To: landing gear design
Subject: left main landing gear leg for a twin-aisle airliner

The builder of a new twin-aisle airliner needs a left main landing gear leg, with its wheels and brakes. Braces, actuators, lock gear and doors come from others. We will make 40 legs a year, spares included.

**Loads and duty**
- 700 kN on the leg when parked, 1,400 kN at the 2 g limit, 0.8 g braking, 0.5 g turns; 1.5 ultimate factor.
- Touchdown at 3.05 m/s without bottoming.
- No bottoming when parked, or in a 2 g taxi bump, down to -30 °C.
- All tyres share the load where the ground slopes 5° fore or aft.

**Room and mass**
- Bay: 1,800 mm wide, 2,900 mm long. In the air, nothing hangs more than 4,400 mm below the wing pivot line.
- Pivot line at least 3,000 mm above the ground when parked.
- At most 4,000 kg.

**Interfaces**
- Tyre: H46 x 18.0-20, which the airlines stock, rated at 227 kN and 14 bar.
- Wing pivot line: 200 mm inboard of the wheels' centre, rising 2.5° aft. The aft bearing aligns itself and has a 140 mm bore and an M68 x 3 retaining nut. The forward one, 1,270 mm ahead, is cut to suit us, up to 200 mm across. The wing bends, so the two don't stay in line.
- Pins: 78 mm for the drag and side braces, about 1,640 mm below the pivot line; 48 mm for the retraction actuator; 45 mm for the lock links (60 kN each); 20 mm for the lock actuators, and for the door rods (5 kN each).
- The leg swings 75° inboard. The braces' ends swivel as they fold.
- Hydraulics: 207 bar, phosphate ester.

**Cost and shop**
Aim for a works cost of 400,000 euros a leg. We are a heavy steel foundry and machine works. We have no deep-hole borer, and our lathe takes 280 mm diameter by 300 mm length.

---

**What the leg has to survive**

A parked load of 700 kN is 71,400 kg. At 3.05 m/s that mass brings ½ × 71,400 × 3.05² = 332 kJ. Braking at 0.8 g drags the leg aft with 560 kN at the ground. These cases, the bay and the shop's small lathe settle most of what follows.

**Wheels that fit the bay**

1. *Four wheels on two axles.* Each tyre carries 175 kN parked, against 227. Two wheels would carry 350 kN each. Four abreast need 4 × 457 = 1,828 mm of tyre alone, over the bay's 1,800. Three axles need at least 3 × 1,170 = 3,510 mm, over its 2,900. With axles 1,420 mm apart and wheels 1,140 mm apart, the bogie measures 2,590 by 1,597 mm.

2. *A rocking beam.* The axles sit in a beam that pivots on a 120 mm pin in the piston's fork. A small hydraulic cylinder holds it tilted in the air and yields on the ground. Its 100 mm stroke lets the beam rock from -8° to +15°. Pivoting on braked wheels presses the pivot's bushes at an estimated 340 MPa, too much for phosphor bronze, so they and the fork's are aluminium-nickel bronze.

3. *Brake torque goes to the fork.* If the brakes were fixed to the beam, 560 kN × 0.585 m = 328 kNm would pitch it and load each front tyre to 290 kN, over its rating. So each brake turns freely on a sleeve, and a rod leads its torque to the fork. Rod, beam, brake and fork form a parallelogram. Each rod carries 140 kN × 585 / 260 = 315 kN.

**A strut that stops 71 tonnes**

4. *Gas and oil.* A steel coil spring stores about 400 J/kg at 1,000 MPa shear, so it would weigh some 830 kg and throw the aircraft back up. Nitrogen over oil springs and damps in one tube. At 1,400 kN and 80% efficiency, 332 kJ takes about 300 mm; the stroke is 450 mm.

5. *A 230 mm piston.* Its area of 41,550 mm² gives 168 bar parked and 336 bar at 2 g, inside the 345 bar of the bought T-seals. A 210 mm piston would reach 404 bar.

6. *Damping.* A 40 mm metering pin runs through a 43 mm orifice. Its flute grows shallow as the strut closes, so the passage narrows. The two upper bearing halves float 3 mm in their groove; on rebound they rise and shut their own oil holes.

7. *Stops.* Closing, the fork's shoulder meets the gland ring. Opening, the upper bearing meets a spacer tube, which keeps the two bearings 751 mm apart between centres.

8. *Torsion links 535 mm long* keep the bogie pointing ahead. They open to 110° at full extension; 450 mm links would open to 152°, nearly straight.

**Hanging from a wing that bends**

9. *A leaning neck.* The barrel stands over the wheels and a neck leans 12.5° inboard to reach the pivot line, 2,425 mm above the barrel's mouth.

10. *A ball in front, a plain pin behind.* The forward race is a 178 mm bronze ball, so the wing can bend without binding it. It takes 1,400 × 420 / 1,270 = 463 kN of the upright load. That bends the 100 mm nose at 75 mm: 357 MPa, hence a 3 mm root radius. The braces are pinned to spindles that swivel in two bosses on the barrel.

**Big steel parts without a deep borer**

11. *Cored castings for cylinder, piston and beam.* Forgings would be stronger, but need large dies for 40 legs a year and then deep boring, which we can't do. Cores form the hollows, and only the seats are cut. These carry 5 mm of stock, as 0.4 mm for grinding alone might not clean up on castings this size.

12. *42CrMo4 at 42 HRC,* about 1,320 MPa. 300M steel reaches some 1,900 MPa and would save mass, but its remelted stock works against the cost aim.

13. *Axles as plain tubes,* 140 mm outside and 80 mm inside. At 2 g the bending is 350,000 × 440 / 240,700 = 640 MPa, or 960 at ultimate. At 1,262 mm they are too long for the lathe, so sleeves replace steps and short pressed plugs carry the nut threads.

14. *A bolted gland ring.* A gland nut would need a large thread in the cylinder's mouth, and the cylinder is far too big for the lathe. Twenty-four M12 screws hold a flat ring.

15. *Aluminium wheels in two halves.* The stiff tyre can't be stretched over a one-piece rim, and steel would weigh 2.8 times as much for the same shape.

**How each family is made**

- Cylinder, piston, beam, spindles, downlock sockets: cast, radiographed, drilled, hardened, ground. They need cores with open ends and stock on each seat. All are bored and milled to within 0.4 mm before hardening.
- Torsion links and wheel halves: forged with 7° and about 3° draft, then machined.
- Axles and long pins: roughed from tube or bar, hardened, ground, chromed, with a lead-in at each end.
- Short pins, rings and nuts: turned where the lathe allows, otherwise milled.
- Bushes: turned phosphor bronze, or aluminium-nickel bronze at the bogie pivot, pressed in; greased through nipples at the links, brace spindles, bogie pivot and brake rods.
- Fittings, door bracket, gland ring, seal carrier: milled 7075-T6.
- Bulkhead, orifice tube and plate: S355, welded together.
- Shield: cut and bent aluminium sheet.
- Bought: tyres, carbon brakes, their temperature sensors, taper roller bearings, seals, valves, fusible and relief plugs, fasteners.

**Order of assembly**

1. Press the bushes into the cylinder; fit nipples and spindles.
2. Push the welded bulkhead, tube and orifice plate up the bore and lock them.
3. Load the piston with floor, metering pin, gland ring, carrier, lower bearing, spacer and upper bearing halves. Push it in and screw up the gland ring.
4. Fit the torsion links.
5. Fit the axles to the beam, pin the beam to the fork, and add the tilt cylinder, shield and jack pads.
6. Fit the forward bearing, aft pin, fittings, sockets and door bracket.
7. Fit brake rods, sleeves, brakes with their sensors, and wheels, then the rod pins.
8. Fill the closed strut with oil, extend it, charge it to 35 bar and grease all nipples.

**Check against the brief**

| Target | Verdict |
|---|---|
| Tyre 227 kN, 14 bar | Load met, 175 kN parked on level ground; rim strength at 14 bar to be tested |
| Bay 1,800 x 2,900 mm | Met with the bogie level and the present brakes: 1,597 x 2,590. Tilted 15°, as in the air, it takes up 1,420 × sin 15° = 368 mm more along the leg, and the builder must say whether the bay has room for that; larger brakes may need a wider track |
| Reach 4,400 mm | Met: 3,984 at full extension and 15° tilt |
| Pivot line 3,000 mm up | Met: 3,065 at the strut and 3,028 at the forward bearing, bottomed and on its rims |
| 4,000 kg | Estimated at 3,600, or 3,690 with the larger brakes; to be weighed |
| 5° slope | Met: 8° and 15° |
| 3.05 m/s | To be tested; estimated at 330 to 370 of 450 mm with the 35 bar charge |
| Parked at -30 °C | To be tested; about 32 mm estimated to remain |
| 2 g bump at -30 °C | Missed: below about -15 °C the strut reaches its stop unless charged for the cold. The year-round charge must rise above 35 bar, to a figure still to be worked out, which stiffens the touchdown, so its load must be checked again against 1,400 kN |
| 2 g, braking and turning strength | To be tested; the barrel is estimated at 1,225 of 1,320 MPa with the 1.5 factor and 1.25 for castings |
| Wing, brace, actuator, lock and door interfaces, 75° swing | Met in size but for the door fitting's 16 mm eye, which must be bored to 20 to take a door rod; the trunnion and brace spindles turn freely; sockets see about 80 MPa, the door bracket 60 |
| 207 bar | To be tested; seals rated at 345, hoses still to be added. The tilt cylinder's EPDM seals suit phosphate ester; the brakes must be ordered for it too |
| 40 a year, 400,000 euros | Not costed; served by 42CrMo4, castings without forging dies, and plain-tube axles |
| Shop limits | Cores replace deep boring but for the finishing cuts in cylinder and piston, which are bought in; nothing over 280 x 300 mm is turned |

Weak spots we accept or must settle:

- The cylinder and piston each go out for a boring cut before hardening, at a price still to be asked.
- The castings' strength margins are thin. Hardness in the thickest walls needs checking, and every casting is radiographed, as a hidden cavity could collapse the leg.
- The brake's carbon stack is 28 kg; a rejected take-off is estimated to want 50. The brakes must grow to that or they may burn, which adds 88 kg a leg. At its present diameter the stack would grow from 204 to 364 mm long, yet the bay lets each wheel move out by only 101 mm, so the brake's maker must first confirm the 50 kg and find a shape that fits.
- Bearing cups hold in their hubs to about 120 °C. A stop hot enough to melt the 180 °C fusible plugs loosens them and scraps the wheel. In between nothing on the wheel shows it, so a temperature sensor in each brake tells when to pull the wheel; a test must find what it reads when the hub passes 120 °C, and its lead must still be routed with the hoses.
- The wheels' tie bolts end in blind holes, and the seal carrier holds no spare seals.

The larger brakes, the higher nitrogen charge and the door fitting's 20 mm eye are not in the model below yet; I still have to work them in. The brakes, the test of their sensors, the castings' hardness and boring price, the nitrogen charge, the door fitting's eye and the bay's room for the tilted bogie hold up its release.

design.py (build123d, millimetres) builds the pieces and their assembly, and ends with product, the parts list, where each made piece names the folder of its shop programs. Its other words: bodies: what moves as one, the first standing still; joins: how the copies of a body hold; joints: a tree, each at 0 in the pose drawn; stops: copies that meet at the end of a range; loops: pins that close a linkage; order: each copy with the way it comes from, and how far; show: about six seconds of the product at work; stands: false if it is held, hung or bolted down; mounted: what a wall, door or bench holds; part_of: the larger machine; carries: the load of its use; yearly: how many are made in a year; spec: the ratings, loads, sizes and flows of such a product. Part 1 of 4:

FILE: design.py
"""Left main landing gear leg with a four-wheel bogie. +x is outboard, +y is aft."""
import math
from collections import namedtuple

from build123d import *


Lug = namedtuple("Lug", "at eyes r root plates")                # plates with a ground pad on each side of each eye
Drilled = namedtuple("Drilled", "at d depth pitch", defaults=[0])  # runs along -z of its place; a pitch makes it a tapped hole
Gland = namedtuple("Gland", "bore cord root width")             # a seal and its groove
Bolt = namedtuple("Bolt", "d pitch flats head nut_flats nut_h")
ALONG_X, ALONG_Y, FLIP = Plane.YZ.location, Rot(-90, 0, 0), Rot(180, 0, 0)
SIDES = (-1, 1)

STEEL, ALLOY, BRONZE = "alloy steel 42CrMo4", "aluminium 7075-T6", "phosphor bronze"
HARD_BRONZE = "bronze CuAl10Ni5Fe4"                             # aluminium-nickel bronze, for the 340 MPa at the bogie pivot
WELDING_STEEL, SHEET, STAINLESS, PAINT = "structural steel S355", "aluminium 5052-H32", "stainless steel 304", "#e4e6e8 paint"
STEEL_HRC = 42                                                  # 1320 MPa, all that the quench gives in the thickest walls; 300M has 54 HRC

# Ratings: newtons on the leg when parked and at the 2 g limit of landing and taxiing, newtons on a tyre, bar in the hydraulic system and the tyres
STATIC_LOAD, LIMIT_LOAD, TYRE_LOAD, SYSTEM_BAR, TYRE_BAR = 700e3, 1400e3, 227e3, 207, 14

# Fits
PLAY, TIGHT, END_PLAY, EDGE, PAD = 0.1, 0.1, 0.2, 1, 3          # both faces of a tight fit are ground
CLOSING, DOWEL_GRIP, DOWEL_PLAY = 0.1, 0.04, 0.5                # a pressed bush closes in; a dowel grips the outer piece and has play in the inner one
CUP_GRIP = 0.25                                                 # the usual shrink fit in aluminium, over 0.001 d; it lasts to about 120 C, as does the hub's temper
BEARING_PLAY, CARRIER_PLAY = 0.15, 0.3                          # bronze and aluminium close in on the piston by 0.1 and 0.2 at -54 C
RELIEF, LEAD = 5, (1, 4)                                        # width of a thread's run-out groove; depth and length of a pin's lead-in

# Bought fasteners. Inch bolts are ASME B18.2.1 hex bolts, socket screws class 12.9
INCH = 25.4
BOLT_34, BOLT_78 = Bolt(3 / 4 * INCH, INCH / 16, 28.6, 12.7, 27, 22), Bolt(7 / 8 * INCH, INCH / 14, 33.3, 14.7, 31.8, 25)
BOLT_1, CROSS_BOLT = Bolt(INCH, INCH / 12, 38.1, 17.1, 36.5, 27), Bolt(11 / 8 * INCH, INCH / 12, 52.4, 23, 50.8, 36)
SHORT, MEDIUM, LONG, CROSS_L = 4.25, 4.5, 4.75, 11              # inches
HOLE_34, HOLE_78, HOLE_1, CROSS_HOLE = 19.5, 22.5, 26, 35.5
HOLE_M5, HOLE_M6, HOLE_M8, HOLE_M12, HOLE_M16, HOLE_M20, M12_HEAD, M16_HEAD = 5.5, 6.6, 9, 13.5, 17.5, 22, (20, 13), (25, 17)
VALVE_D, VALVE_PITCH, VALVE_THREAD = INCH / 2, INCH / 20, 12    # 1/2-20 port
PORT = (10, 1)                                                  # M10 x 1 for taper plugs and the aircraft's hose unions
NIPPLE, NIPPLE_BOSS, GREASE_HOLE, GREASE_GROOVE = (8, 1, 5.5), 24, 5, (6, 1)  # DIN 71412 nipples and their ways

# Bogie
TYRE_R, TYRE_W, BASE, TRACK = 585, 457, 1420, 1140
WIDEST_R, TYRE_SHOULDER = 440, (561, 139.5)
TREAD_GROOVES, TREAD_PITCH, GROOVE_W, GROOVE_DEPTH, BEAD_GRIP = 8, 40, 9, 10, 5.5
BEAM_D, BEAM_BORE = 200, 110
PIVOT_D, PIVOT_BORE, PIVOT_BOSS_D, PIVOT_BOSS_X = 120, 70, 230, 112
AXLE_D, AXLE_BORE, AXLE_BOSS_D, AXLE_BOSS_X = 140, 80, 220, 130
PLUG_SEAT, PLUG_BORE, PLUG_DEPTH, PLUG_THREAD, PLUG_PIN, PLUG_PIN_L, PLUG_PIN_AT = 80.5, 40, 90, (100, 2, 36), 20, 120, 25
NOSE_Y, LOCK_X = 825, 40
TOW_Y, TOW_R, TOW_Z = 915, 50, (-82, -42)
HANGER_X, HANGER_Y, EAR_Z, EAR_R, SHIELD_SCREW_X = 120, 355, (-58, -42), 22, 45
HANGER_T, HANGER_TOP, HANGER_FOOT, HANGER_BAR, HANGER_PITCH = 22, 26, 100, 7, 32
HANGER_SILL, HANGER_HEAD, HANGER_WINDOW = 12, 15, (38, 13)      # under and over the window; its half widths
SHIELD_Z, SHIELD_T, SHIELD_L, SHIELD_W, SHIELD_CORNER = -125, 3, 1540, 210, 40
SHIELD_FLOOR, SHIELD_LIP, SHIELD_LIP_Y, SHIELD_BEND, SHIELD_R = 276, 24, (190, 560), 25, 5  # the lips stop short of fork and brakes
JACK_BOSS, JACK_D, JACK_FLATS, JACK_H, JACK_R, JACK_THREAD = 116, 60, 50, 50, 19, (24, 2, 30)  # 1.5 inch domes for an axle jack's cup
BRACKET_T, BRACKET_BAR = 8, 20

# Bushes: bore, outside, length in the seat, flange diameter, flange thickness. Pivot and base pins float, as every eye round them is bushed
PIVOT_BUSH, BASE_BUSH, APEX_BUSH = (PIVOT_D, 140, 100, 180, 6), (90, 100, 78, 118, 3), (60, 72, 78, 88, 3)
SPINDLE_BUSH, TOW_BUSH = (110, 125, 55, 146, 5), (40, 56, 38, 84, 14)
FORK_BUSH, ROD_BUSH = (PIVOT_D, 135, 68, 156, 4), (50, 60, 34, 0, 0)

# Wheel, measured outward from its middle plane; the rim of an H46 x 18 - 20 tyre: 20 x 11 inch, 5 degree seats, 1.8 inch flanges
RIM_R, FLANGE_R, BEAD_Z, FLANGE_Z, PARTING_Z, SEAT_TAPER, HEEL_R, LIP_R = 254, 300, 140, 170, 164, 5, 11, 22
WELL_R, WELL, SEAT_Z = 235, [(236, 22), (245, 36), (247, 82)], 84   # the well between the seats
MOUTH_R, HUB_R, HUB_BORE_R, WHEEL_DRAFT = 232, 120, 96, 3
OUTER_HALF, INNER_HALF = (50, 96, 18), (32, 160, 115)           # web, hub face, bearing shoulder
BEARING_D, BEARING_W = 210, 45                                  # taper roller bearing 32028
REGISTER_D, REGISTER_H, TIE_R, TIE_BOLTS, TIE_L, INSERT = 280, 5, 180, 16, 60, (26, 1.5, 30)
KEYS, LUG_FACE, LUG_W, LUG_Z, LUG_RING_R, LUG_STOCK = 8, 200, 24, (84, 190), 246, 2  # lugs in the inner half
KEY_W, KEY_R, KEY_L, KEY_SCREW_Z = 40, (192, 214), 210, 178     # steel channels on them drive the brake's rotors
LUG_FILLET, RIBS, RIB_W = 9, 4, 16                              # ribs between the lugs carry the heat shield
HEAT_R, HEAT_T, HEAT_L, HEAT_SLOT, HEAT_GAP = 219, 1, 130, 48, 2
STACK_R, STACK_Z = (142.5, 210), (86, 290)                      # the brake's carbon discs, 28 kg
WHEEL_SEAL = Gland(440, 5, 3.9, 7)
VALVE_R, VALVE_Z, AIR_Z, VALVE_SPOT, TIE_SPOT, SPOT_DEPTH = 203, 95, 64, 33, 44, 1
FUSES, FUSE_Z, FUSE_L = 4, 60, 10                               # plugs that melt and let a hot tyre down
CAP_SCREW_R, CAP_FLANGE, CAP_H, STAR_R, STAR_Z, STAR_H, STAR_LOBES = 112, 8, 32, 48, 42, 26, 5
NUT_D, NUT_H, NUT_SLOTS = 165, 28, 6
NUT_LOCK_R, NUT_LOCKS, NUT_STEPS = 61, 3, 12                    # set screws enter a ring of holes in the axle's end
SLEEVE_D, SLEEVE_FLANGE, SLEEVE_L = 170, (210, 20), 245
BRAKE_R, BRAKE_X = 290, 192
PROBE_THREAD, PROBE_AT = (12, 1.5, 30), (165, 237)              # each brake's temperature sensor: radius and height of its seat
TOE, TOE_X = (50, -260), 157                                    # brake rod pins on the fork
ROD_W, ROD_T, ROD_PIN_D, ROD_SEAT, ROD_THREAD = 94, BRAKE_X - TOE_X - 2 * END_PLAY, ROD_BUSH[0], 48, (24, 2, 30)
ROD_POCKET, ROD_PIN_HEAD, ROD_PIN_RIM, TOE_WASHER = (BASE / 2 - 140, 52, 10), (68, 14, 55), 3, (72, 22, 6)

# Piston and fork, measured up from the bogie pivot
PISTON_D, PISTON_TOP, FORK_TOP, FORK_X, CROTCH_Z = 230, 1755, 340, 188, 150
ROOT_R, ROOT_LAND = 12, 131                                     # fillet where the piston leaves its fork
FORK = [(-240, 306, 130, 25), (-120, 336, 180, 30), (0, 364, 230, 30), (120, 364, 256, 38), (230, 360, 276, 60), (300, 332, 284, 100), (FORK_TOP, 280, 280, 132)]
FORK_HOLLOW = [(100, 230, 180, 40), (255, 260, 200, 60), (325, 170, 170, 80)]
CHEEK_X = PIVOT_BOSS_X + PIVOT_BUSH[4] + END_PLAY
PISTON_BORE, FLOOR_D, FLOOR_Z, FLOOR_H, PISTON_CORE = 180, 170, 1135, 60, 156
SHOE_D, SHOE_Z, SHOE_H, SHOE_FLOAT = 208, 1655, 80, 3           # groove in which the upper bearing halves float
RECOIL_R, RECOIL_D = (109.5, 122), 8                            # their holes slant from under the piston's collar out to the annulus
NEEDLE_D, NEEDLE_L, NEEDLE_THREAD, FLUTE_D, FLUTE_DEPTH = 40, 530, (20, 1.5, 28), 20, (1, 9)  # metering pin
STROKE, TO_CLOSE, STRUT_BAR = 450, 30, round(10 * STATIC_LOAD / (math.pi * PISTON_D ** 2 / 4))
CHARGE_BAR, LIMIT_BAR = 35, 2 * STRUT_BAR                       # nitrogen in the extended strut at 20 C, and at the limit load, which it bears short of the stop
MOUTH_Z = TYRE_R + FORK_TOP + TO_CLOSE

# Outer cylinder, measured up from its mouth
BARREL = [(177, 0), (177, 95), (160, 130), (160, 340), (168, 358), (168, 435), (162, 450), (162, 700), (153, 735), (153, 1195),
          (163, 1210), (163, 1265), (153, 1290), (153, 1440), (163, 1452), (163, 1550)]
BORE, SEAT_D, SEAT_TOP, HEAD_D, HEAD_Z, HEAD_H, LEDGE_R = 260, 268, 215, 250, 1440, 60, 95
GLAND_D, GLAND_H, GLAND_R, GLAND_SCREWS = 322, 35, 148, 24
GLAND_BORE, WIPER_D, WIPER_H, CARRIER_H, SPACER_D, SPACER_WALL, SPACER_SEAT = 231, 246, 8, 60, 250, 8, (249.5, 15)
ROOT_RECESS = PISTON_D + 2 * ROOT_R + 2
ORIFICE_D, ORIFICE_Z, ORIFICE_H, TUBE_D, TUBE_WALL = 43, 885, 45, 120, 20
STATIC_SEAL, ROD_SEAL, HEAD_SEAL = (Gland(0, 7, root, 12.3) for root in (256.4, 241.6, 238.4))  # T-seals in ISO 3601-2 grooves of back-up width
PISTON_RING, FLOOR_SEAL = Gland(172, 4, 170.8, 8), Gland(161, 5, 161.6, 6)     # the piston ring is split bronze and floats in its groove
HEAD_LOCK_Z, HEAD_LOCK_R, CHARGE_Z, CHARGE_R, OIL_Z, OIL_R, DRAIN_D = 1482, 118, 1425, 166, 395, 172, 12
CARRIER_SEALS, HEAD_SEAL_Z, SHOE_GAP = (18, 42), 15, 2
HEAD_LOCK, TUBE_SPIGOT = Gland(0, 0, 2 * HEAD_LOCK_R, 17), (TUBE_D - 2 * TUBE_WALL - 0.4, 15)
NECK_FOOT, NECK_L, NECK_R, NECK_BORE_R, LEAN, CROWN_R, CROWN_H, CROWN_BORE_R = 1525, 922, 130, 100, 12.5, 78, 127, 55
TRUNNION_R, TRUNNION_BORE_R, TRUNNION_RISE, CONE_Y, SHOULDER_Y, AFT_Y, NOSE_D, NOSE_BORE = 107, 76, 2.5, -425, -775, 340, 100, 28
HOUSING_D, HOUSING_FLANGE, RACE_R, RACE_W, RING_D, RING_T = 135, (162, 25), 89, 100, 160, 20
NOSE_ROOT = 3                                                   # fillet where the nose leaves its shoulder
HOUSING_WAY, HOUSING_WAY_AT, HOUSING_GROOVE_Z = (67, 10, 58), (-120, -60), 56  # radius, slant and length of two grease ways from behind the flange to the race
RETAINER_D, RETAINER_FLATS, RETAINER_H, RETAINER_RIM, RETAINER_BOLT_R = 130, 110, 30, 8, 36
RETAINER_THREAD, RETAINER_RECESS, RETAINER_BOLT_L = (36, 3, 55), (40, 20), 55  # the lock bolts jam on the trunnion's end
AFT_PIN_Y, CROSS_Y, CROSS_TILT, CROSS_X = (120, 495), 198, 25, 115
STUD_D, STUD_L, STUD_THREAD, STUD_PIN = 95, 103, (68, 3, 75), 25  # the aft pin's end is a stud, shrunk in and cross-pinned
STUD_PIN_L, STUD_PIN_AT = 120, 150                              # a blind hole from the inboard underside
HORN_Y, HORN_T, HORN_EYE, HORN_R, HORN_BORE = (-450, -295), 45, (-330, 268), 52, 60
POST_X, POST_R, POST_TOP, POST_L = -42, 54, 2376, 280
BOSS_U, BOSS_R, BOSS_PAD, BOSS_Z, BOSS_FLANGE = 269, 92, 170, (450, 670), 50
SPINDLE_EYES, SPINDLE_R, SPINDLE_BORE, SPINDLE_W, SPINDLE_CORE = [(-180, 105), (-150, 118)], 67, 90, 88, 44
HORN_BUSH, EYE_BUSH = (48, HORN_BORE, HORN_T, 0, 0), (78, SPINDLE_BORE, SPINDLE_W, 0, 0)
SPRING_EYE, SPRING_SLOT, SENSOR_TAB, SENSOR_HOLES = (2, 122), 26, (20, 35), [(-260, 46), (-230, 17)]
SPINDLE_CAP, SPINDLE_SPIGOT, SPINDLE_SCREWS, SPINDLE_SCREW_R = (140, 49), 25, 8, 38
SOCKET_U, SOCKET_Z, SOCKET_PITCH, SOCKET_REACH, SOCKET_TONGUE, SOCKET_ENDS = 220, 1400, 92, 86, 44, (-134, 45)
SOCKET_D, SOCKET_BORE, SOCKET_COLLAR = 84, 45, (92, 45)
FITTING_U, FITTING_S, FITTING_PITCH, FITTING_SWING, FITTING_GAP, FITTING_W = 176, 628, 75, (-103, 126), 40, 80
FITTING_KNEE, FITTING_BEND, FITTING_NOSE, DOOR_WEB = 58, 35, 88, 10
DOOR_H, DOOR_W, DOOR_EAR_Y, DOOR_SWING, DOOR_HUB_HOLE, DOOR_EAR_HOLE = 48, 76, 82, 7, 25, 20
DOOR_FLOOR, DOOR_EAR_Z, DOOR_ARM_TOP, DOOR_ARM_UNDER = 20, (52, 66), (32, 56), (40, 74)  # the arms slope between these two y
DOOR_COLLAR, DOOR_RIM = (54, 30), (74, 7)                       # diameter and height

# Torsion links
UPPER_PIN, LOWER_PIN, LINK_L = (-255, 350), (-240, 266), 535    # on the cylinder, on the fork
LINK_X, LINK_EYE_W, LINK_T, LINK_WEB, LINK_HOLE, LINK_HOLE_AT, BASE_R, APEX_R, DRAFT = 120, 80, (124, 84), 28, 140, (6, 192), 68, 52, 7  # thick at base and apex
LINK_SHOULDER, LINK_NECK, LINK_EDGE = 70, (95, 60), 8           # where the flanks leave the base eyes and meet the apex eye
FLANK_POCKET, FLANK_DEPTH, FLANK_FILLET = ((66, 64), (290, 42)), 16, 10  # place along the flank and width of each round end
LINK_LAND, LUG_R, LUG_POCKET, LUG_WAIST = 44, 72, 90, 124
LUG_ROOT, LUG_FLARE = (-50, 346, 440), (-185, 158)              # the lug sweeps out from this y to the sides of the barrel's collar
LUG_X = LINK_X - 2 * BASE_BUSH[4] - END_PLAY
APEX_SPACER = 6
APEX_X = APEX_SPACER / 2 + APEX_BUSH[4] + PLAY
APEX_END = APEX_X + LINK_EYE_W + END_PLAY
APEX_WASHER, APEX_THREAD, APEX_NUT_H = 34, (48, 3, 58), 48
APEX_HEAD, APEX_FLATS, APEX_RIM, APEX_SHOULDER = (88, 18), 75, 5, 2 * APEX_END + APEX_WASHER - 4
BASE_PIN_BORE, BASE_PIN_X, CAP_T = 40, LINK_X + LINK_EYE_W + END_PLAY, 18
BASE_PIN, PIVOT_PIN = (BASE_BUSH[0], BASE_PIN_BORE, BASE_PIN_X), (PIVOT_D, PIVOT_BORE, FORK_X + FORK_BUSH[4] + END_PLAY)  # diameter, bore, half length
BASE_CAP, PIVOT_CAP = (106, BASE_PIN_BORE, HOLE_M12), (156, PIVOT_BORE, HOLE_M20)  # diameter, spigot, hole

# Tilt cylinder, measured from its aft pin
TILT_FORE, TILT_AFT, TILT_RANGE = (240, 235), (750, 150), (-8, 15)
TILT_D, TILT_BORE, TILT_ROD, TILT_PISTON, TILT_FLOOR, TILT_END, TILT_COLLAR = 64, 48, 36, 24, 140, 365, (85, 115, 180)
TILT_SPIGOT, TILT_PITCH, TILT_TONGUE, TONGUE_L, TILT_EYE_L, TILT_THREAD = (60, 16), 2, 32, 48, 75, (24, 2, 30)
TILT_SLEEVE, TILT_STEP = 30, (42, 8)                            # bolts clamp the sleeves, not the tongues; the step keeps the port open
TILT_SEALS = [Gland(0, 3, root, 4) for root in (55.4, 43.2, 40.8)]  # T-seals of cap, piston and rod


def station(base, azimuth, height):
    """A place on an upright tube: x points out, y up, z along the bolts."""
    return base * Rot(0, 0, azimuth) * Pos(0, 0, height) * Rot(90, 0, 0)


def radial(azimuth, r, z):
    return Rot(0, 0, azimuth) * Pos(r, 0, z) * Rot(0, 90, 0)


def ring_of(r, count, z=0, start=0):
    return [Rot(0, 0, start + 360 * k / count) * Pos(r, 0, z) for k in range(count)]


def tilt_length(angle):
    return (Vector(TILT_AFT).rotate(Axis.Z, angle) - Vector(TILT_FORE)).length


NECK = Pos(0, 0, NECK_FOOT) * Rot(0, -LEAN, 0)
HEAD = Pos((NECK * Pos(0, 0, NECK_L)).position) * Rot(TRUNNION_RISE, 0, 0)
TRUNNION = HEAD * ALONG_Y
HORN_AXIS = TRUNNION * Pos(HORN_EYE[0], -HORN_EYE[1])
CROSS = HEAD * Pos(0, CROSS_Y, 0) * Rot(0, 90 - CROSS_TILT, 0)
RACE_Y = SHOULDER_Y - HOUSING_FLANGE[1] - RACE_W / 2
RING_Y = RACE_Y - RACE_W / 2
NOSE_END = RING_Y + 1
BOSSES = [Rot(0, 0, a) * Pos(BOSS_U, 0, 0) for a in (-135, 135)]
SPINDLE_L = BOSS_Z[1] - BOSS_Z[0] + 2 * SPINDLE_BUSH[4] + END_PLAY - SPINDLE_SPIGOT
CHARGE_PORTS, HEAD_LOCKS = [radial(180, CHARGE_R, CHARGE_Z), radial(90, OIL_R, OIL_Z)], (100, 170)  # nitrogen, oil
AXLE_END = TRACK / 2 + OUTER_HALF[2] + BEARING_W - 2
SHOE_L, BEARING_H = SHOE_H - SHOE_FLOAT, SEAT_TOP - GLAND_H - CARRIER_H
SPACER_L = TYRE_R + SHOE_Z + SHOE_FLOAT - MOUTH_Z - (STROKE - TO_CLOSE) - SEAT_TOP + SPACER_SEAT[1]
TILT_L, TILT_STROKE = tilt_length(0), tilt_length(TILT_RANGE[0]) - tilt_length(TILT_RANGE[1])
TILT_ROD_Z = TILT_FLOOR + TILT_L - tilt_length(TILT_RANGE[1])
TILT_ROD_L = TILT_L - TILT_EYE_L - TILT_ROD_Z
CLEVIS = [(-FITTING_W / 2, -TILT_TONGUE / 2), (TILT_TONGUE / 2, FITTING_W / 2)]

SOCKET_LUGS = [Lug(station(Location(), a, SOCKET_Z) * Pos(SOCKET_U, 0), [(0, 0), (0, -SOCKET_PITCH)], 34, [(-85, 48), (-85, -140)],
                   [(-SOCKET_TONGUE, -SOCKET_TONGUE / 2), (SOCKET_TONGUE / 2, SOCKET_TONGUE)]) for a in (-135, 135)]
FITTING_LUGS = [Lug(station(NECK, a, FITTING_S) * Pos(FITTING_U, 0), [(0, 0), (0, -FITTING_PITCH)], 30, [(-62, 45), (-62, -120)],
                    [(-FITTING_GAP / 2, FITTING_GAP / 2)]) for a in FITTING_SWING]
UPPER_LUG = Lug(ALONG_X * Pos(UPPER_PIN), [(0, 0)], LUG_R, [(150, 90), (150, -130)], [(-LUG_X, LUG_X)])
LOWER_LUG = Lug(ALONG_X * Pos(LOWER_PIN), [(0, 0)], LUG_R, [(135, 20), (125, -95)], [(-LUG_X, LUG_X)])
FORE_LUG = Lug(ALONG_X * Pos(TILT_FORE), [(0, 0)], 32, [(-125, 60), (-125, -45)], CLEVIS)
AFT_LUG = Lug(ALONG_X * Pos(TILT_AFT), [(0, 0)], 32, [(-36, -60), (50, -105)], CLEVIS)
TOW_LUGS = [Lug(Pos(0, s * TOW_Y), [(0, 0)], TOW_R, [(-TOW_R, -s * 160), (TOW_R, -s * 160)], [TOW_Z]) for s in SIDES]

# Small eyes for hose and door brackets: place, height of the eye over its root
HOSE_EYES = [(HEAD * Pos(x, y, z) * ALONG_X * Rot(0, 180 * (x < 0), 0), 100) for x, y, z in ((-29, -250, 175), (29, -250, 175), (-44, 205, 135))]
HOSE_EYES += [(Pos(x, y, z) * ALONG_X * Rot(0, 0, 90 if y < 0 else -90), 45) for x, y, z in ((30, -178, 1380), (42, -186, 630), (62, 184, 640))]
HOSE_EYE_R, HOSE_EYE_T, HOSE_HOLE = 24, 22, 18


def lug_holes(lug, *sizes):
    low, high = lug.plates[0][0], lug.plates[-1][1]
    return [Drilled(lug.at * Pos(*eye, high + 1), d, high - low + 12) for eye, d in zip(lug.eyes, sizes)]


def grease_ways(nipples):
    """A nipple is its place and the wall under it."""
    return [hole for at, wall in nipples for hole in (Drilled(at, GREASE_HOLE, wall + 2), Drilled(at, NIPPLE[0], NIPPLE[2] + 2.5, NIPPLE[1]))]


def nipple(eye, azimuth, r, bush, z=0):
    return eye * radial(azimuth, r, z), r - bush[1] / 2

CYLINDER_NIPPLES = [nipple(UPPER_LUG.at, 135, LUG_WAIST / 2, BASE_BUSH), *[nipple(at, 0, BOSS_PAD / 2, SPINDLE_BUSH, sum(BOSS_Z) / 2) for at in BOSSES]]
FORK_NIPPLES = [nipple(ALONG_X, -15, 118, FORK_BUSH, s * (FORK_X - FORK_BUSH[2] / 2)) for s in SIDES]
PISTON_NIPPLES = [nipple(LOWER_LUG.at, 220, LUG_R, BASE_BUSH), *FORK_NIPPLES]
BEAM_NIPPLES = [nipple(ALONG_X, 55, 122, PIVOT_BUSH, s * (PIVOT_BOSS_X - PIVOT_BUSH[2] / 2)) for s in SIDES]
ROD_EYES = [Pos(s * BASE / 4, 0) for s in SIDES]
ROD_NIPPLES = [nipple(at, 90 - 30 * s, ROD_W / 2, ROD_BUSH) for at, s in zip(ROD_EYES, SIDES)]
LINK_NIPPLES = [*[nipple(ALONG_X, -90, BASE_R + 1, BASE_BUSH, s * (LINK_X + BASE_BUSH[2] / 2)) for s in SIDES], nipple(Pos(0, LINK_L) * ALONG_X, 0, APEX_R, APEX_BUSH, APEX_X + APEX_BUSH[2] / 2)]
HOUSING_NIPPLES = [(Rot(0, 0, a) * Pos(HOUSING_WAY[0], 0) * Rot(0, 180 - HOUSING_WAY[1], 0), HOUSING_WAY[2]) for a in HOUSING_WAY_AT]
HOUSING_HOLES = grease_ways(HOUSING_NIPPLES) + [Drilled(radial(a, HOUSING_D / 2, HOUSING_GROOVE_Z), GREASE_HOLE, 11) for a in HOUSING_WAY_AT]
HOUSING_GROOVE = Gland(0, 0, HOUSING_D - 2 * GREASE_GROOVE[1], GREASE_GROOVE[0]), HOUSING_GROOVE_Z, HOUSING_D
NOSE_HOLE = Drilled(TRUNNION * Pos(0, 0, NOSE_END) * FLIP, RETAINER_THREAD[0], RETAINER_THREAD[2] + 5, RETAINER_THREAD[1])
GLAND_PLACES = ring_of(GLAND_R, GLAND_SCREWS, 0, 180 / GLAND_SCREWS)
CYLINDER_HOLES = [
    *[h for lug in SOCKET_LUGS for h in lug_holes(lug, HOLE_1, HOLE_78)],
    *[h for lug in FITTING_LUGS for h in lug_holes(lug, HOLE_34, HOLE_78)],
    *[Drilled(at * Pos(0, 0, HOSE_EYE_T / 2), HOSE_HOLE, HOSE_EYE_T + 2) for at, _ in HOSE_EYES],
    Drilled(CROSS * Pos(0, 0, CROSS_X + 1), CROSS_HOLE, 2 * CROSS_X + 4),
    Drilled(Pos(POST_X, 0, POST_TOP), 24, 38, 3),
    *[Drilled(at, VALVE_D, 46, VALVE_PITCH) for at in CHARGE_PORTS],
    Drilled(radial(145, 163, HEAD_Z + HEAD_H + DRAIN_D / 4), DRAIN_D, 75),  # drains the open neck over the bulkhead
    *grease_ways(CYLINDER_NIPPLES),
    *[Drilled(radial(a, 163, HEAD_LOCK_Z), 16, 46, 2) for a in HEAD_LOCKS],
    *[Drilled(Pos(0, 0, GLAND_H) * at * FLIP, 12, 28, 1.75) for at in GLAND_PLACES],
    NOSE_HOLE]
TOES = [Pos(sx * TOE_X, sy * TOE[0], TOE[1]) * Rot(0, 90 * sx, 0) for sy in SIDES for sx in SIDES]
SHOE_PINS = [Drilled(radial(90 * s, SHOE_D / 2 + 1, SHOE_Z + SHOE_H / 2), 10, 9) for s in SIDES]
SHOE_HOLE = Drilled(radial(90, BORE / 2, SHOE_L / 2), 11 + SHOE_FLOAT, 32)
PISTON_HOLES, TOE_HOLES = lug_holes(FORE_LUG, HOLE_34) + grease_ways(PISTON_NIPPLES), [Drilled(at, ROD_PIN_D, 44) for at in TOES]
TOE_PIN_HOLES = [Drilled(end * Pos(0, 0, BRAKE_X), 20, 34, 2.5) for end in (FLIP, Location())]
HANGERS = [Pos(sx * HANGER_X, sy * HANGER_Y) for sy in SIDES for sx in SIDES]
JACKS = [Pos(0, s * BASE / 2, SHIELD_Z) * FLIP for s in SIDES]
END_SCREWS = [Pos(sx * SHIELD_SCREW_X, sy * BASE / 2, SHIELD_Z) * FLIP for sy in SIDES for sx in SIDES]
HANGER_HOLES = [Drilled(Pos(0, 0, EAR_Z[0]), 10, HANGER_HEAD + 3, 1.5), *[Drilled(Pos(0, s * HANGER_PITCH / 2, SHIELD_Z) * FLIP, 8, HANGER_SILL + 3, 1.25) for s in SIDES]]
SHIELD_SCREWS = END_SCREWS + [at * hole.at for at in HANGERS for hole in HANGER_HOLES[1:]]
SHIELD_HOLES = [(at, HOLE_M8) for at in SHIELD_SCREWS] + [(at, JACK_D + 2) for at in JACKS]
NOSES = [Rot(0, 0, a) * Pos(0, -NOSE_Y, 0) * Rot(90, 0, 0) for a in (0, 180)]
BEAM_HOLES = [*lug_holes(AFT_LUG, HOLE_34), *[Drilled(at, 8, 21, 1.25) for at in END_SCREWS], *[Drilled(at, JACK_THREAD[0], JACK_THREAD[2] + 4, JACK_THREAD[1]) for at in JACKS],
              *grease_ways(BEAM_NIPPLES),
              *[Drilled(at * Pos(0, 0, EAR_Z[1]), 11, 22) for at in HANGERS],
              *[Drilled(at * Pos(s * LOCK_X, 0), HOLE_M16, 56) for at in NOSES for s in SIDES]]
AXLE_HOLES = [Drilled(Pos(0, -AXLE_D / 2, s * LOCK_X) * Rot(90, 0, 0), 16, 38, 2) for s in SIDES]
AXLE_PINS = [Drilled(radial(90, AXLE_D / 2, s * (AXLE_END - PLUG_PIN_AT)), PLUG_PIN, AXLE_D + 8) for s in SIDES]
PLUG_HOLE, STUD_HOLE = (Drilled(radial(a, PLUG_SEAT / 2 + 1, -z), d + DOWEL_PLAY, PLUG_SEAT + 10) for a, z, d in ((90, PLUG_PIN_AT, PLUG_PIN), (STUD_PIN_AT, PLUG_DEPTH / 2, STUD_PIN)))
STUD_PIN_HOLE = Drilled(radial(STUD_PIN_AT, AXLE_D / 2, AFT_PIN_Y[1] - PLUG_DEPTH / 2), STUD_PIN, STUD_PIN_L + 5)
NUT_HOLES = [Drilled(at, 10, NUT_H + 4, 1.5) for at in ring_of(NUT_LOCK_R, NUT_LOCKS, NUT_H, 180 / NUT_STEPS)]
AXLE_STEPS = [Drilled(end * at, 10.5, 9.5) for end in (FLIP, Location()) for at in ring_of(NUT_LOCK_R, NUT_STEPS, AXLE_END, 180 / NUT_STEPS)]
AFT_PIN_HOLE = Drilled(radial(0, AXLE_D / 2, CROSS_Y), CROSS_HOLE, AXLE_D + 4)
SPINDLE_HOLES = [Drilled(at * FLIP, 16, 27, 2) for at in ring_of(SPINDLE_SCREW_R, SPINDLE_SCREWS, -SPINDLE_L)]
TUBE_L = HEAD_Z - ORIFICE_Z - ORIFICE_H
TUBE_HOLES = [Drilled(radial(90 * k, TUBE_D / 2, TUBE_L * (k + 1) / 5), 25, TUBE_D + 10) for k in range(4)]
NEEDLE_HOLE = Drilled(FLIP, NEEDLE_THREAD[0], NEEDLE_THREAD[2] + 4, NEEDLE_THREAD[1])
VALVE_HOLE, AIR_HOLE = Drilled(Pos(VALVE_R, 0, VALVE_Z), VALVE_D, 32, VALVE_PITCH), Drilled(radial(0, RIM_R, AIR_Z), 5, RIM_R - VALVE_R)
FUSE_HOLES = [Drilled(radial(360 * k / FUSES - 180 / KEYS, WELL[2][0], FUSE_Z), PORT[0], 24, PORT[1]) for k in range(FUSES)]
VENT_HOLE = FUSE_HOLES[0]._replace(at=radial(90 / KEYS, WELL[2][0], FUSE_Z))  # for the plug that bursts if the tyre is overfilled
TILT_PIN_HOLE = Drilled(radial(0, TILT_TONGUE / 2, 0), TILT_SLEEVE, TILT_TONGUE + 8)
TILT_CAP_PORT = [Drilled(radial(180, TILT_COLLAR[0] / 2, TILT_FLOOR - 13), *size) for size in ((5, TILT_COLLAR[0] / 2), (PORT[0], 14, PORT[1]))]
TILT_BARREL_PORT = Drilled(radial(180, TILT_D / 2, TILT_FLOOR + TILT_STROKE + TILT_PISTON - 5.5), PORT[0], 12, PORT[1])
TILT_ROD_HOLES = [Drilled(at * FLIP, 6, 8) for at in ring_of(TILT_BORE / 4, 2)]  # a pin spanner holds the rod while its eye is tightened
DOOR_HOLES = [((0, 0), HOLE_34), ((0, -FITTING_PITCH), HOLE_78), ((0, -160), 16)]


def disc(d, z0, z1, at=Location()):
    return at * Solid.make_cylinder(d / 2, z1 - z0, Plane.XY.offset(z0))


def revolved(corners, at=Location()):
    """Corners are (radius, z) or (radius, z, fillet radius); a negative size is a chamfer."""
    with BuildPart() as part:
        with BuildSketch(Plane.XZ) as sketch:
            Polygon(*[c[:2] for c in corners], align=None)
            for r, z, size in [c for c in corners if len(c) == 3]:
                (fillet if size > 0 else chamfer)(sketch.vertices().sort_by_distance((r, z, 0))[0], abs(size))
        revolve(axis=Axis.Z)
    return at * part.part


def drilled(hole):
    """A plain hole ends flat in the open; a tapped one has its core drilled three pitches deeper."""
    at, d, depth, pitch = hole
    if not pitch:
        return disc(d, -depth, 1, at)
    core, end = (d - pitch) / 2, depth + 3 * pitch
    return revolved([(0, 1), (d / 2, 1), (d / 2, -depth), (core, -depth), (core, -end), (0, -end - 0.6 * core)], at)


def blind(hole):
    """A plain hole that ends in the drill's point."""
    at, d, depth, _ = hole
    return revolved([(0, 1), (d / 2, 1), (d / 2, -depth), (0, -depth - 0.3 * d)], at)


def dowel_hole(hole):
    return blind(hole._replace(d=hole.d - 0.5)) + disc(hole.d - DOWEL_GRIP, -hole.depth, 1, hole.at)


def with_holes(blank, holes):
    with BuildPart() as part:
        add(blank)
        add([drilled(h) for h in holes], mode=Mode.SUBTRACT)
    return part.part


def groove(seal, z, lands):
    """The groove of an O-ring at height z, cut from the diameter of its lands."""
    a, b = sorted((seal.root / 2, lands / 2 + math.copysign(1, lands - seal.root)))
    return revolved([(a, z - seal.width / 2), (b, z - seal.width / 2), (b, z + seal.width / 2), (a, z + seal.width / 2)])


def tube(outside, bore, z0, z1, edge=EDGE):
    a, b = bore / 2, outside / 2
    return revolved([(a + edge, z0), (b - edge, z0), (b, z0 + edge), (b, z1 - edge), (b - edge, z1), (a + edge, z1), (a, z1 - edge), (a, z0 + edge)])


def leads(d, z0, z1):
    """Corners of a ground pin with a lead-in at each end."""
    r, (depth, length) = (d - PLAY) / 2, LEAD
    return [(r - depth, z0), (r, z0 + length), (r, z1 - length), (r - depth, z1)]


def screw_end(thread, z, bore=0):
    """Corners of a male thread that rises from a shoulder at z, with its relief and lead."""
    d, pitch, length = thread
    r, root = d / 2, d / 2 - 0.75 * pitch
    return [(root, z), (root, z + RELIEF), (r, z + RELIEF), (r, z + length - pitch), (r - pitch, z + length), (bore / 2, z + length)]


def hexagon(flats, z0, z1):
    with BuildPart() as part:
        with BuildSketch(Plane.XY.offset(z0)):
            RegularPolygon(flats / 2, 6, major_radius=False)
        extrude(amount=z1 - z0)
    return part.part


def plate(eyes, r, root, z0, z1, at=Location(), edge=0):
    """A plate that runs from round eyes to a straight root; its edges are rounded, or chamfered if the size is negative."""
    with BuildPart() as part:
        with BuildSketch(Plane.XY.offset(z0)):
            with Locations(*eyes):
                Circle(r)
            Polygon(*root, eyes[0], align=None)
            make_hull()
        extrude(amount=z1 - z0)
        if edge:
            (fillet if edge > 0 else chamfer)(part.edges().filter_by(Plane.XY), abs(edge))
    return at * part.part


def lug_body(lug, stock):
    with BuildPart() as part:
        for z0, z1 in lug.plates:
            add(plate(lug.eyes, lug.r, lug.root, z0 + PAD, z1 - PAD, edge=-2 * (z1 - z0 > 100)))
            add([disc(2 * lug.r - 2 * PAD, z0 - stock, z1 + stock, Pos(eye)) for eye in lug.eyes])
    return lug.at * part.part


def copies(piece, places):
    return [at * piece for at in places]


def blend(part, feature, radius):
    """Adds a feature to the part that is being built, with a fillet in their seam."""
    before = part.part
    add(feature)
    fillet(new_edges(before, feature, combined=part.part), radius)


# ---------------------------------------------------------------- The three hollow castings
# Their walls bear 1.5 x the limit loads (2 g; 0.8 g of braking or pivoting) with a casting factor of 1.25

def horn():
    (y0, y1), eye = HORN_Y, Vector(HORN_EYE)
    with BuildPart() as part:
        with BuildSketch(Plane.XZ.offset(-y1)):
            with BuildLine():
                back, top, front = (eye + Vector(HORN_R, 0).rotate(Axis.Z, a) for a in (178, 100, 24))
                ThreePointArc((-30, -92), (-286, 5), back)
                ThreePointArc(back, top, front)
                ThreePointArc(front, (-186, 158), (10, 88))
                Line((10, 88), (-30, -92))
            make_face()
        extrude(amount=y1 - y0)
        fillet(part.edges().filter_by(Plane.XZ).filter_by(GeomType.CIRCLE), 8)
        add(disc(290, y0 + HORN_T, y1 - HORN_T, Pos(eye.X, 0, eye.Y) * ALONG_Y), mode=Mode.SUBTRACT)
        for y in HORN_Y:                                        # lightening pockets in both flanks
            with BuildSketch(Plane.XZ.offset(-y)):
                SlotArc(Edge.make_three_point_arc((-322, 160), (-262, 72), (-168, 16)), 72)
            extrude(amount=18, both=True, mode=Mode.SUBTRACT)
        for floor, length in ((2, 170), (-65, 125)):            # a pocket between the ears
            with BuildSketch(Plane.XY.rotated((0, 31, 0)).offset(floor)):
                with Locations((-120 - length / 2, (y0 + y1) / 2)):
                    RectangleRounded(length, y1 - y0 - 2 * HORN_T + 10, 22)
            extrude(amount=90, mode=Mode.SUBTRACT)
    return HEAD * part.part


def link_lug(stock):
    """Two round-edged ears that sweep from the upper link's pin into the barrel's collar, with a waist between them."""
    (y, low, high), (knee, wide), side = LUG_ROOT, LUG_FLARE, LUG_X - PAD
    with BuildPart() as part:
        add(plate([UPPER_PIN], LUG_R, [(y, low), (y, high)], -wide, wide, ALONG_X))
        with BuildSketch() as plan:
            Polygon((0, -400), (side, -400), (side, knee), (wide, y), (0, y), align=None)
            fillet(plan.vertices().sort_by_distance((side, knee, 0))[0], 100)
            mirror(about=Plane.YZ)
        extrude(amount=high, mode=Mode.INTERSECT)
        fillet(part.edges().filter_by(lambda e: (e @ 0).X * (e @ 1).X > 0 and abs((e @ 0).Y - (e @ 1).Y) > 1 or abs((e @ 0.5).Y - (e @ 0).Y) > LUG_R / 2), 12)
        add(disc(2 * LUG_R - 24, -LUG_X - stock, LUG_X + stock, UPPER_LUG.at))
        add(revolved([(LUG_WAIST / 2, -LUG_POCKET / 2, -5), (125, -LUG_POCKET / 2, 30), (125, LUG_POCKET / 2, 30), (LUG_WAIST / 2, LUG_POCKET / 2, -5)], UPPER_LUG.at), mode=Mode.SUBTRACT)
    return part.part

def cylinder_body(stock=0):
    nose, (low, high) = (NOSE_D - PLAY) / 2 + stock, BOSS_Z
    with BuildPart() as part:
        add(revolved([(0, NOSE_END - stock), (nose, NOSE_END - stock), (nose, SHOULDER_Y - stock, NOSE_ROOT - stock), (57, SHOULDER_Y - stock), (TRUNNION_R, CONE_Y, 200),
                      (TRUNNION_R, AFT_Y - 55), (TRUNNION_R + 4, AFT_Y - 45), (TRUNNION_R + 4, AFT_Y, -4), (0, AFT_Y)], TRUNNION * Rot(0, 0, 35)))
        blend(part, revolved([(0, 0), (NECK_R, 0), (NECK_R, NECK_L - 200, 300), (NECK_BORE_R, NECK_L), (0, NECK_L)], NECK * Rot(0, 0, 180)), 60)
        blend(part, revolved([(0, NECK_L), (CROWN_R, NECK_L), (CROWN_R, NECK_L + CROWN_H, -3), (0, NECK_L + CROWN_H)], NECK), 15)
        blend(part, horn(), 7)
        blend(part, revolved([(0, POST_TOP - POST_L), (POST_R, POST_TOP - POST_L, 45), (POST_R, POST_TOP, 4), (0, POST_TOP)], Pos(POST_X, 0) * Rot(0, 0, 180)), 10)
        with Locations((POST_X, 0, POST_TOP + stock / 2 + 20)):
            Box(2 * POST_R, 2 * POST_R, 40 - stock, mode=Mode.SUBTRACT)  # seat of the door bracket
        blend(part, revolved([(0, 0), (*BARREL[0], -2), *BARREL[1:-1], (*BARREL[-1], -5), (105, NECK_FOOT + 90), (0, NECK_FOOT + 90)], Rot(0, 0, 20)), 40)
        add([disc(2 * POST_R - 9, POST_TOP - 5, POST_TOP + stock, Pos(POST_X, 0)), disc(2 * BARREL[0][0] - 7, -stock, 5)])
        add([disc(76, -CROSS_X - stock, CROSS_X + stock, CROSS), *[disc(44, -25, stock, at) for at in CHARGE_PORTS]])
        for at, h in HOSE_EYES:
            blend(part, plate([(0, 0)], HOSE_EYE_R, [(-38, -h), (38, -h)], -HOSE_EYE_T / 2, HOSE_EYE_T / 2, at), 8)
        add([lug_body(lug, stock) for lug in FITTING_LUGS + SOCKET_LUGS])
        add(link_lug(stock))
        for at in BOSSES:
            add([plate([(0, 0)], BOSS_R, [(-160, -BOSS_R), (-160, BOSS_R)], z, z + BOSS_FLANGE, at, -4) for z in (low + PAD, high - PAD - BOSS_FLANGE)])
            add(plate([(0, 0)], BOSS_R - 9, [(-160, -60), (-160, 60)], low + 20, high - 20, at))
            add(disc(BOSS_PAD, low - stock, high + stock, at))
    return part.part


def cylinder_core(stock=0, prints=2):
    """The hollow of barrel, neck and trunnion."""
    gland, seat, bore, head = GLAND_D / 2 + 2, SEAT_D / 2 - stock, BORE / 2 - stock, HEAD_D / 2 - stock
    top, pin = HEAD_Z + HEAD_H - stock, AXLE_D / 2 - stock
    with BuildPart() as part:
        add(revolved([(0, -prints), (gland, -prints), (gland, GLAND_H - stock), (seat + LEAD[0] + stock / 4, GLAND_H - stock), (seat, GLAND_H + LEAD[1]), (seat, SEAT_TOP - stock),
                      (bore, SEAT_TOP - stock), (bore, HEAD_Z - 8 - 0.28 * stock), (head, HEAD_Z - 0.28 * stock), (head, top), (LEDGE_R, top), (LEDGE_R, NECK_FOOT + 35), (0, NECK_FOOT + 35)]))
        add(revolved([(0, 10), (NECK_BORE_R, 10), (NECK_BORE_R, NECK_L - 220), (CROWN_BORE_R, NECK_L - 20), (CROWN_BORE_R, NECK_L + CROWN_H + prints), (0, NECK_L + CROWN_H + prints)], NECK))
        add(revolved([(0, NOSE_END - prints), (NOSE_BORE / 2, NOSE_END - prints), (NOSE_BORE / 2, SHOULDER_Y + 30), (TRUNNION_BORE_R, CONE_Y), (TRUNNION_BORE_R, AFT_PIN_Y[0] - 10),
                      (pin, AFT_PIN_Y[0]), (pin, AFT_Y + prints), (0, AFT_Y + prints)], TRUNNION))
    return part.part


def cylinder_eyes(stock=0):
    return [disc(BASE_BUSH[1] - 2 * stock, -LUG_X - stock, LUG_X + stock, UPPER_LUG.at), disc(HORN_BORE - 2 * stock, *HORN_Y, HORN_AXIS),
            *[disc(SPINDLE_BUSH[1] - 2 * stock, BOSS_Z[0] - stock, BOSS_Z[1] + stock, at) for at in BOSSES]]


def make_outer_cylinder():
    with BuildPart() as part:
        add(cylinder_body())
        add([cylinder_core(), *cylinder_eyes()], mode=Mode.SUBTRACT)
        add([drilled(h) for h in CYLINDER_HOLES], mode=Mode.SUBTRACT)
    return part.part


def piston_body(stock=0):
    r, shoe = (PISTON_D - PLAY) / 2 + stock, SHOE_D / 2 + stock
    with BuildPart() as part:
        for z, width, depth, corner in FORK:
            with BuildSketch(Plane.XY.offset(z)):
                RectangleRounded(width, depth, corner)
        loft()
        with BuildSketch(Plane.YZ):
            with Locations((0, TOE[1])):
                SlotCenterToCenter(2 * TOE[0], 84)
        extrude(amount=TOE_X + stock, both=True)
        with BuildSketch(Plane.XZ):
            with Locations((0, CROTCH_Z - 300)):
                RectangleRounded(2 * (CHEEK_X + PAD), 600, 50)
        extrude(amount=200, both=True, mode=Mode.SUBTRACT)
        for s in SIDES:
            with BuildSketch(Plane.YZ.offset(s * FORK_X)) as pocket:
                Polygon((-80, 105), (80, 105), (62, 255), (-62, 255), align=None)
                fillet(pocket.vertices(), 28)
            extrude(amount=28, both=True, mode=Mode.SUBTRACT)
            add(disc(186, CHEEK_X - stock, FORK_X + stock, Rot(0, 90 * s, 0)))
        add([lug_body(LOWER_LUG, stock), lug_body(FORE_LUG, stock)])
        add([disc(NIPPLE_BOSS, -20, 0, at) for at, _ in FORK_NIPPLES])
        add(revolved([(0, FORK_TOP - 10), (ROOT_LAND, FORK_TOP - 10), (ROOT_LAND, FORK_TOP + stock), (r, FORK_TOP + stock, ROOT_R - stock), (r, SHOE_Z + stock), (shoe, SHOE_Z + stock), (shoe, SHOE_Z + SHOE_H - stock), (r, SHOE_Z + SHOE_H - stock),
                      (r, PISTON_TOP - 6), (r - 2 - stock / 3, PISTON_TOP + stock), (0, PISTON_TOP + stock)]))
    return part.part


def piston_core(stock=0, prints=2):
    core, seat, bore, top = PISTON_CORE / 2, FLOOR_D / 2 - stock, PISTON_BORE / 2 - stock, FLOOR_Z + FLOOR_H
    with BuildPart() as part:
        for z, width, depth, corner in FORK_HOLLOW:
            with BuildSketch(Plane.XY.offset(z)):
                RectangleRounded(width, depth, corner)
        loft(ruled=True)
        add(revolved([(0, CROTCH_Z), (core, CROTCH_Z), (core, FLOOR_Z + stock), (seat, FLOOR_Z + stock), (seat, top + stock / 4), (bore, top + 10 + stock / 4),
                      (bore, PISTON_TOP - 6), (bore + 2 + stock / 3, PISTON_TOP + stock), (bore + 2 + stock / 3, PISTON_TOP + prints), (0, PISTON_TOP + prints)]))
    return part.part


def piston_eyes(stock=0):
    return [disc(FORK_BUSH[1] - 2 * stock, -FORK_X - stock, FORK_X + stock, ALONG_X), disc(BASE_BUSH[1] - 2 * stock, -LUG_X - stock, LUG_X + stock, LOWER_LUG.at)]


def make_piston():
    with BuildPart() as part:
        add(piston_body())
        add([piston_core(), *piston_eyes()], mode=Mode.SUBTRACT)
        add([*map(drilled, PISTON_HOLES + TOE_HOLES), *map(dowel_hole, SHOE_PINS)], mode=Mode.SUBTRACT)
    return part.part


BEAM_BOSSES = [(0, PIVOT_BOSS_D, PIVOT_BOSS_X, PIVOT_BUSH[1]), *[(s * BASE / 2, AXLE_BOSS_D, AXLE_BOSS_X, AXLE_D) for s in SIDES]]


def beam_body(stock=0):
    with BuildPart() as part:
        add(disc(BEAM_D, -BASE / 2, BASE / 2, ALONG_Y))
        for y, d, x, _ in BEAM_BOSSES:
            blend(part, revolved([(0, -x), (d / 2, -x, -2), (d / 2, x, -2), (0, x)], Pos(0, y) * Rot(0, 90, 0)), 25)
            add(disc(d - 7, -x - stock, x + stock, Pos(0, y) * Rot(0, 90, 0)))
        for at, s in zip(NOSES, SIDES):
            with BuildSketch(Plane(at).offset(stock)):
                with Locations((0, 12)):
                    RectangleRounded(124, 104, 30)
            extrude(amount=-60)
            blend(part, disc(JACK_BOSS, SHIELD_Z - stock, -60, Pos(0, s * BASE / 2)), 5)
            blend(part, plate([(-HANGER_X, 0), (HANGER_X, 0)], EAR_R, [(0, -EAR_R), (0, EAR_R)], *EAR_Z, Pos(0, s * HANGER_Y)), 5)
        add([lug_body(lug, stock) for lug in (AFT_LUG, *TOW_LUGS)])
        add([disc(NIPPLE_BOSS, -20, 0, at) for at, _ in BEAM_NIPPLES])
    return part.part


def beam_core(stock=0, prints=2):
    with BuildPart() as part:
        add(disc(BEAM_BORE, -BASE / 2, BASE / 2, ALONG_Y))
        add([disc(bore - 2 * stock, -x - prints, x + prints, Pos(0, y) * Rot(0, 90, 0)) for y, _, x, bore in BEAM_BOSSES])
    return part.part


def beam_eyes(stock=0):
    return [disc(TOW_BUSH[1] - 2 * stock, TOW_Z[0] - stock, TOW_Z[1] + stock, lug.at) for lug in TOW_LUGS]


def make_bogie_beam():
    with BuildPart() as part:
        add(beam_body())
        add([beam_core(), *beam_eyes()], mode=Mode.SUBTRACT)
        add([drilled(h) for h in BEAM_HOLES], mode=Mode.SUBTRACT)
    return part.part


# ---------------------------------------------------------------- Trunnion

def housing_blank():
    (flange, t), r, bore = HOUSING_FLANGE, (HOUSING_D - PLAY) / 2, NOSE_D / 2
    return revolved([(bore + NOSE_ROOT, 0), (flange / 2, 0, 4), (flange / 2, t, 2), (r, t), (r, t + RACE_W - EDGE), (r - EDGE, t + RACE_W), (bore, t + RACE_W), (bore, NOSE_ROOT)])


def make_bearing_housing():
    with BuildPart() as part:
        add(housing_blank())
        add([groove(*HOUSING_GROOVE), *[drilled(h) if h.pitch else blind(h) for h in HOUSING_HOLES]], mode=Mode.SUBTRACT)
    return part.part


def make_spherical_race():
    half = (RACE_W - END_PLAY) / 2
    with BuildPart() as part:
        Sphere(RACE_R)
        add(tube(2 * RACE_R + 10, HOUSING_D, -half, half), mode=Mode.INTERSECT)
    return part.part


def make_retaining_ring():
    return tube(RING_D, NOSE_D, 0, RING_T)


RETAINER_HOLES = [Drilled(at * FLIP, 16, RETAINER_H + RING_T + 5, 2) for at in ring_of(RETAINER_BOLT_R, 2, -RETAINER_H, 90)]


def retainer_blank():
    r, spigot, (recess, depth), top = RETAINER_D / 2, NOSE_D / 2 - PLAY, RETAINER_RECESS, -RETAINER_H
    return revolved([(0, top + depth), (recess / 2, top + depth), (recess / 2, top), (r - 3, top), (r, top + 3), (r, 0), (spigot, 0), (spigot, RING_T - EDGE), (spigot - EDGE, RING_T),
                     *screw_end(RETAINER_THREAD, RING_T)])


def make_retaining_cap():
    with BuildPart() as part:
        add(retainer_blank())
        with BuildSketch(Plane.XY.offset(-RETAINER_RIM)):
            with GridLocations(RETAINER_FLATS + 40, 0, 2, 1):
                Rectangle(40, RETAINER_D)
        extrude(amount=-RETAINER_H, mode=Mode.SUBTRACT)
        add([drilled(h) for h in RETAINER_HOLES], mode=Mode.SUBTRACT)
    return part.part


def make_trunnion_pin():
    with BuildPart() as part:
        add(revolved([(AXLE_BORE / 2, AFT_PIN_Y[0]), *leads(AXLE_D, *AFT_PIN_Y), (AXLE_BORE / 2, AFT_PIN_Y[1])]))
        add([disc(PLUG_SEAT, AFT_PIN_Y[1] - PLUG_DEPTH - 5, AFT_PIN_Y[1]), drilled(AFT_PIN_HOLE), dowel_hole(STUD_PIN_HOLE)], mode=Mode.SUBTRACT)
    return part.part


def stud_blank(stock=0):
    seat, r = (PLUG_SEAT + TIGHT) / 2 + stock, STUD_D / 2
    return revolved([(0, -PLUG_DEPTH), (seat - stock - EDGE, -PLUG_DEPTH), (seat, 3 + 3 * stock - PLUG_DEPTH), (seat, 0), (r, 0), (r, STUD_L - 2), (r - 2, STUD_L), *screw_end(STUD_THREAD, STUD_L)])


def make_trunnion_stud():
    return with_holes(stud_blank(), [STUD_HOLE])


# ---------------------------------------------------------------- Fittings

FITTING_HOLES = [Drilled(Pos(FITTING_KNEE, 0, 0) * Rot(0, -FITTING_BEND, 0) * Pos(FITTING_NOSE, 0, 32), 20, 72), *[Drilled(Pos(*at, FITTING_W / 2), d, FITTING_W + 8) for at, d in DOOR_HOLES[:2]]]


def fitting_blank():
    half, mitre = FITTING_W / 2, FITTING_W / 2 * math.tan(math.radians(FITTING_BEND / 2))
    bent = lambda u, w: tuple(Vector(u, w).rotate(Axis.Z, FITTING_BEND) + Vector(FITTING_KNEE, 0))[:2]
    with BuildPart() as part:
        with BuildSketch(Plane.XZ) as plan:
            Polygon((-40, -half), (FITTING_KNEE + mitre, -half), bent(145, -22), bent(145, 22), (FITTING_KNEE - mitre, half), (-40, half), align=None)
            fillet(plan.vertices().sort_by_distance((FITTING_KNEE - mitre, half, 0))[0], 20)
            with Locations((-20, 0)):
                RectangleRounded(120, FITTING_GAP + END_PLAY, 10, mode=Mode.SUBTRACT)
            with Locations(bent(115, 0)):
                RectangleRounded(130, 22, 10, rotation=FITTING_BEND, mode=Mode.SUBTRACT)
        extrude(amount=150, both=True)
        with BuildSketch():
            with Locations((0, 0), (0, -FITTING_PITCH), (FITTING_KNEE, -FITTING_PITCH), (FITTING_KNEE + 74, 0)):
                Circle(32)
            make_hull()
        extrude(amount=150, both=True, mode=Mode.INTERSECT)
    return part.part


def make_actuator_fitting():
    return with_holes(fitting_blank(), FITTING_HOLES)


def make_door_fitting():
    with BuildPart() as part:
        with BuildSketch() as plan:
            Polygon((-39, 36), (-39, -120), (-25, -134), (-25, -160), (25, -160), (25, -134), (39, -120), (39, 36), align=None)
            fillet(plan.vertices().filter_by_position(Axis.Y, -135, -133), 12)
            with Locations(DOOR_HOLES[2][0]):
                Circle(25)
        extrude(amount=DOOR_WEB)
        with BuildSketch():
            Polygon((-39, 36), (-39, -120), (39, -120), (39, 36), align=None)
            with Locations((0, -72)):
                RectangleRounded(60, 200, 10, mode=Mode.SUBTRACT)
        extrude(amount=DOOR_H)
        add(disc(50, 0, DOOR_H / 2, Pos(DOOR_HOLES[2][0])))
        add([disc(d, 0, DOOR_H, Pos(at)) for at, d in DOOR_HOLES], mode=Mode.SUBTRACT)
    return part.part
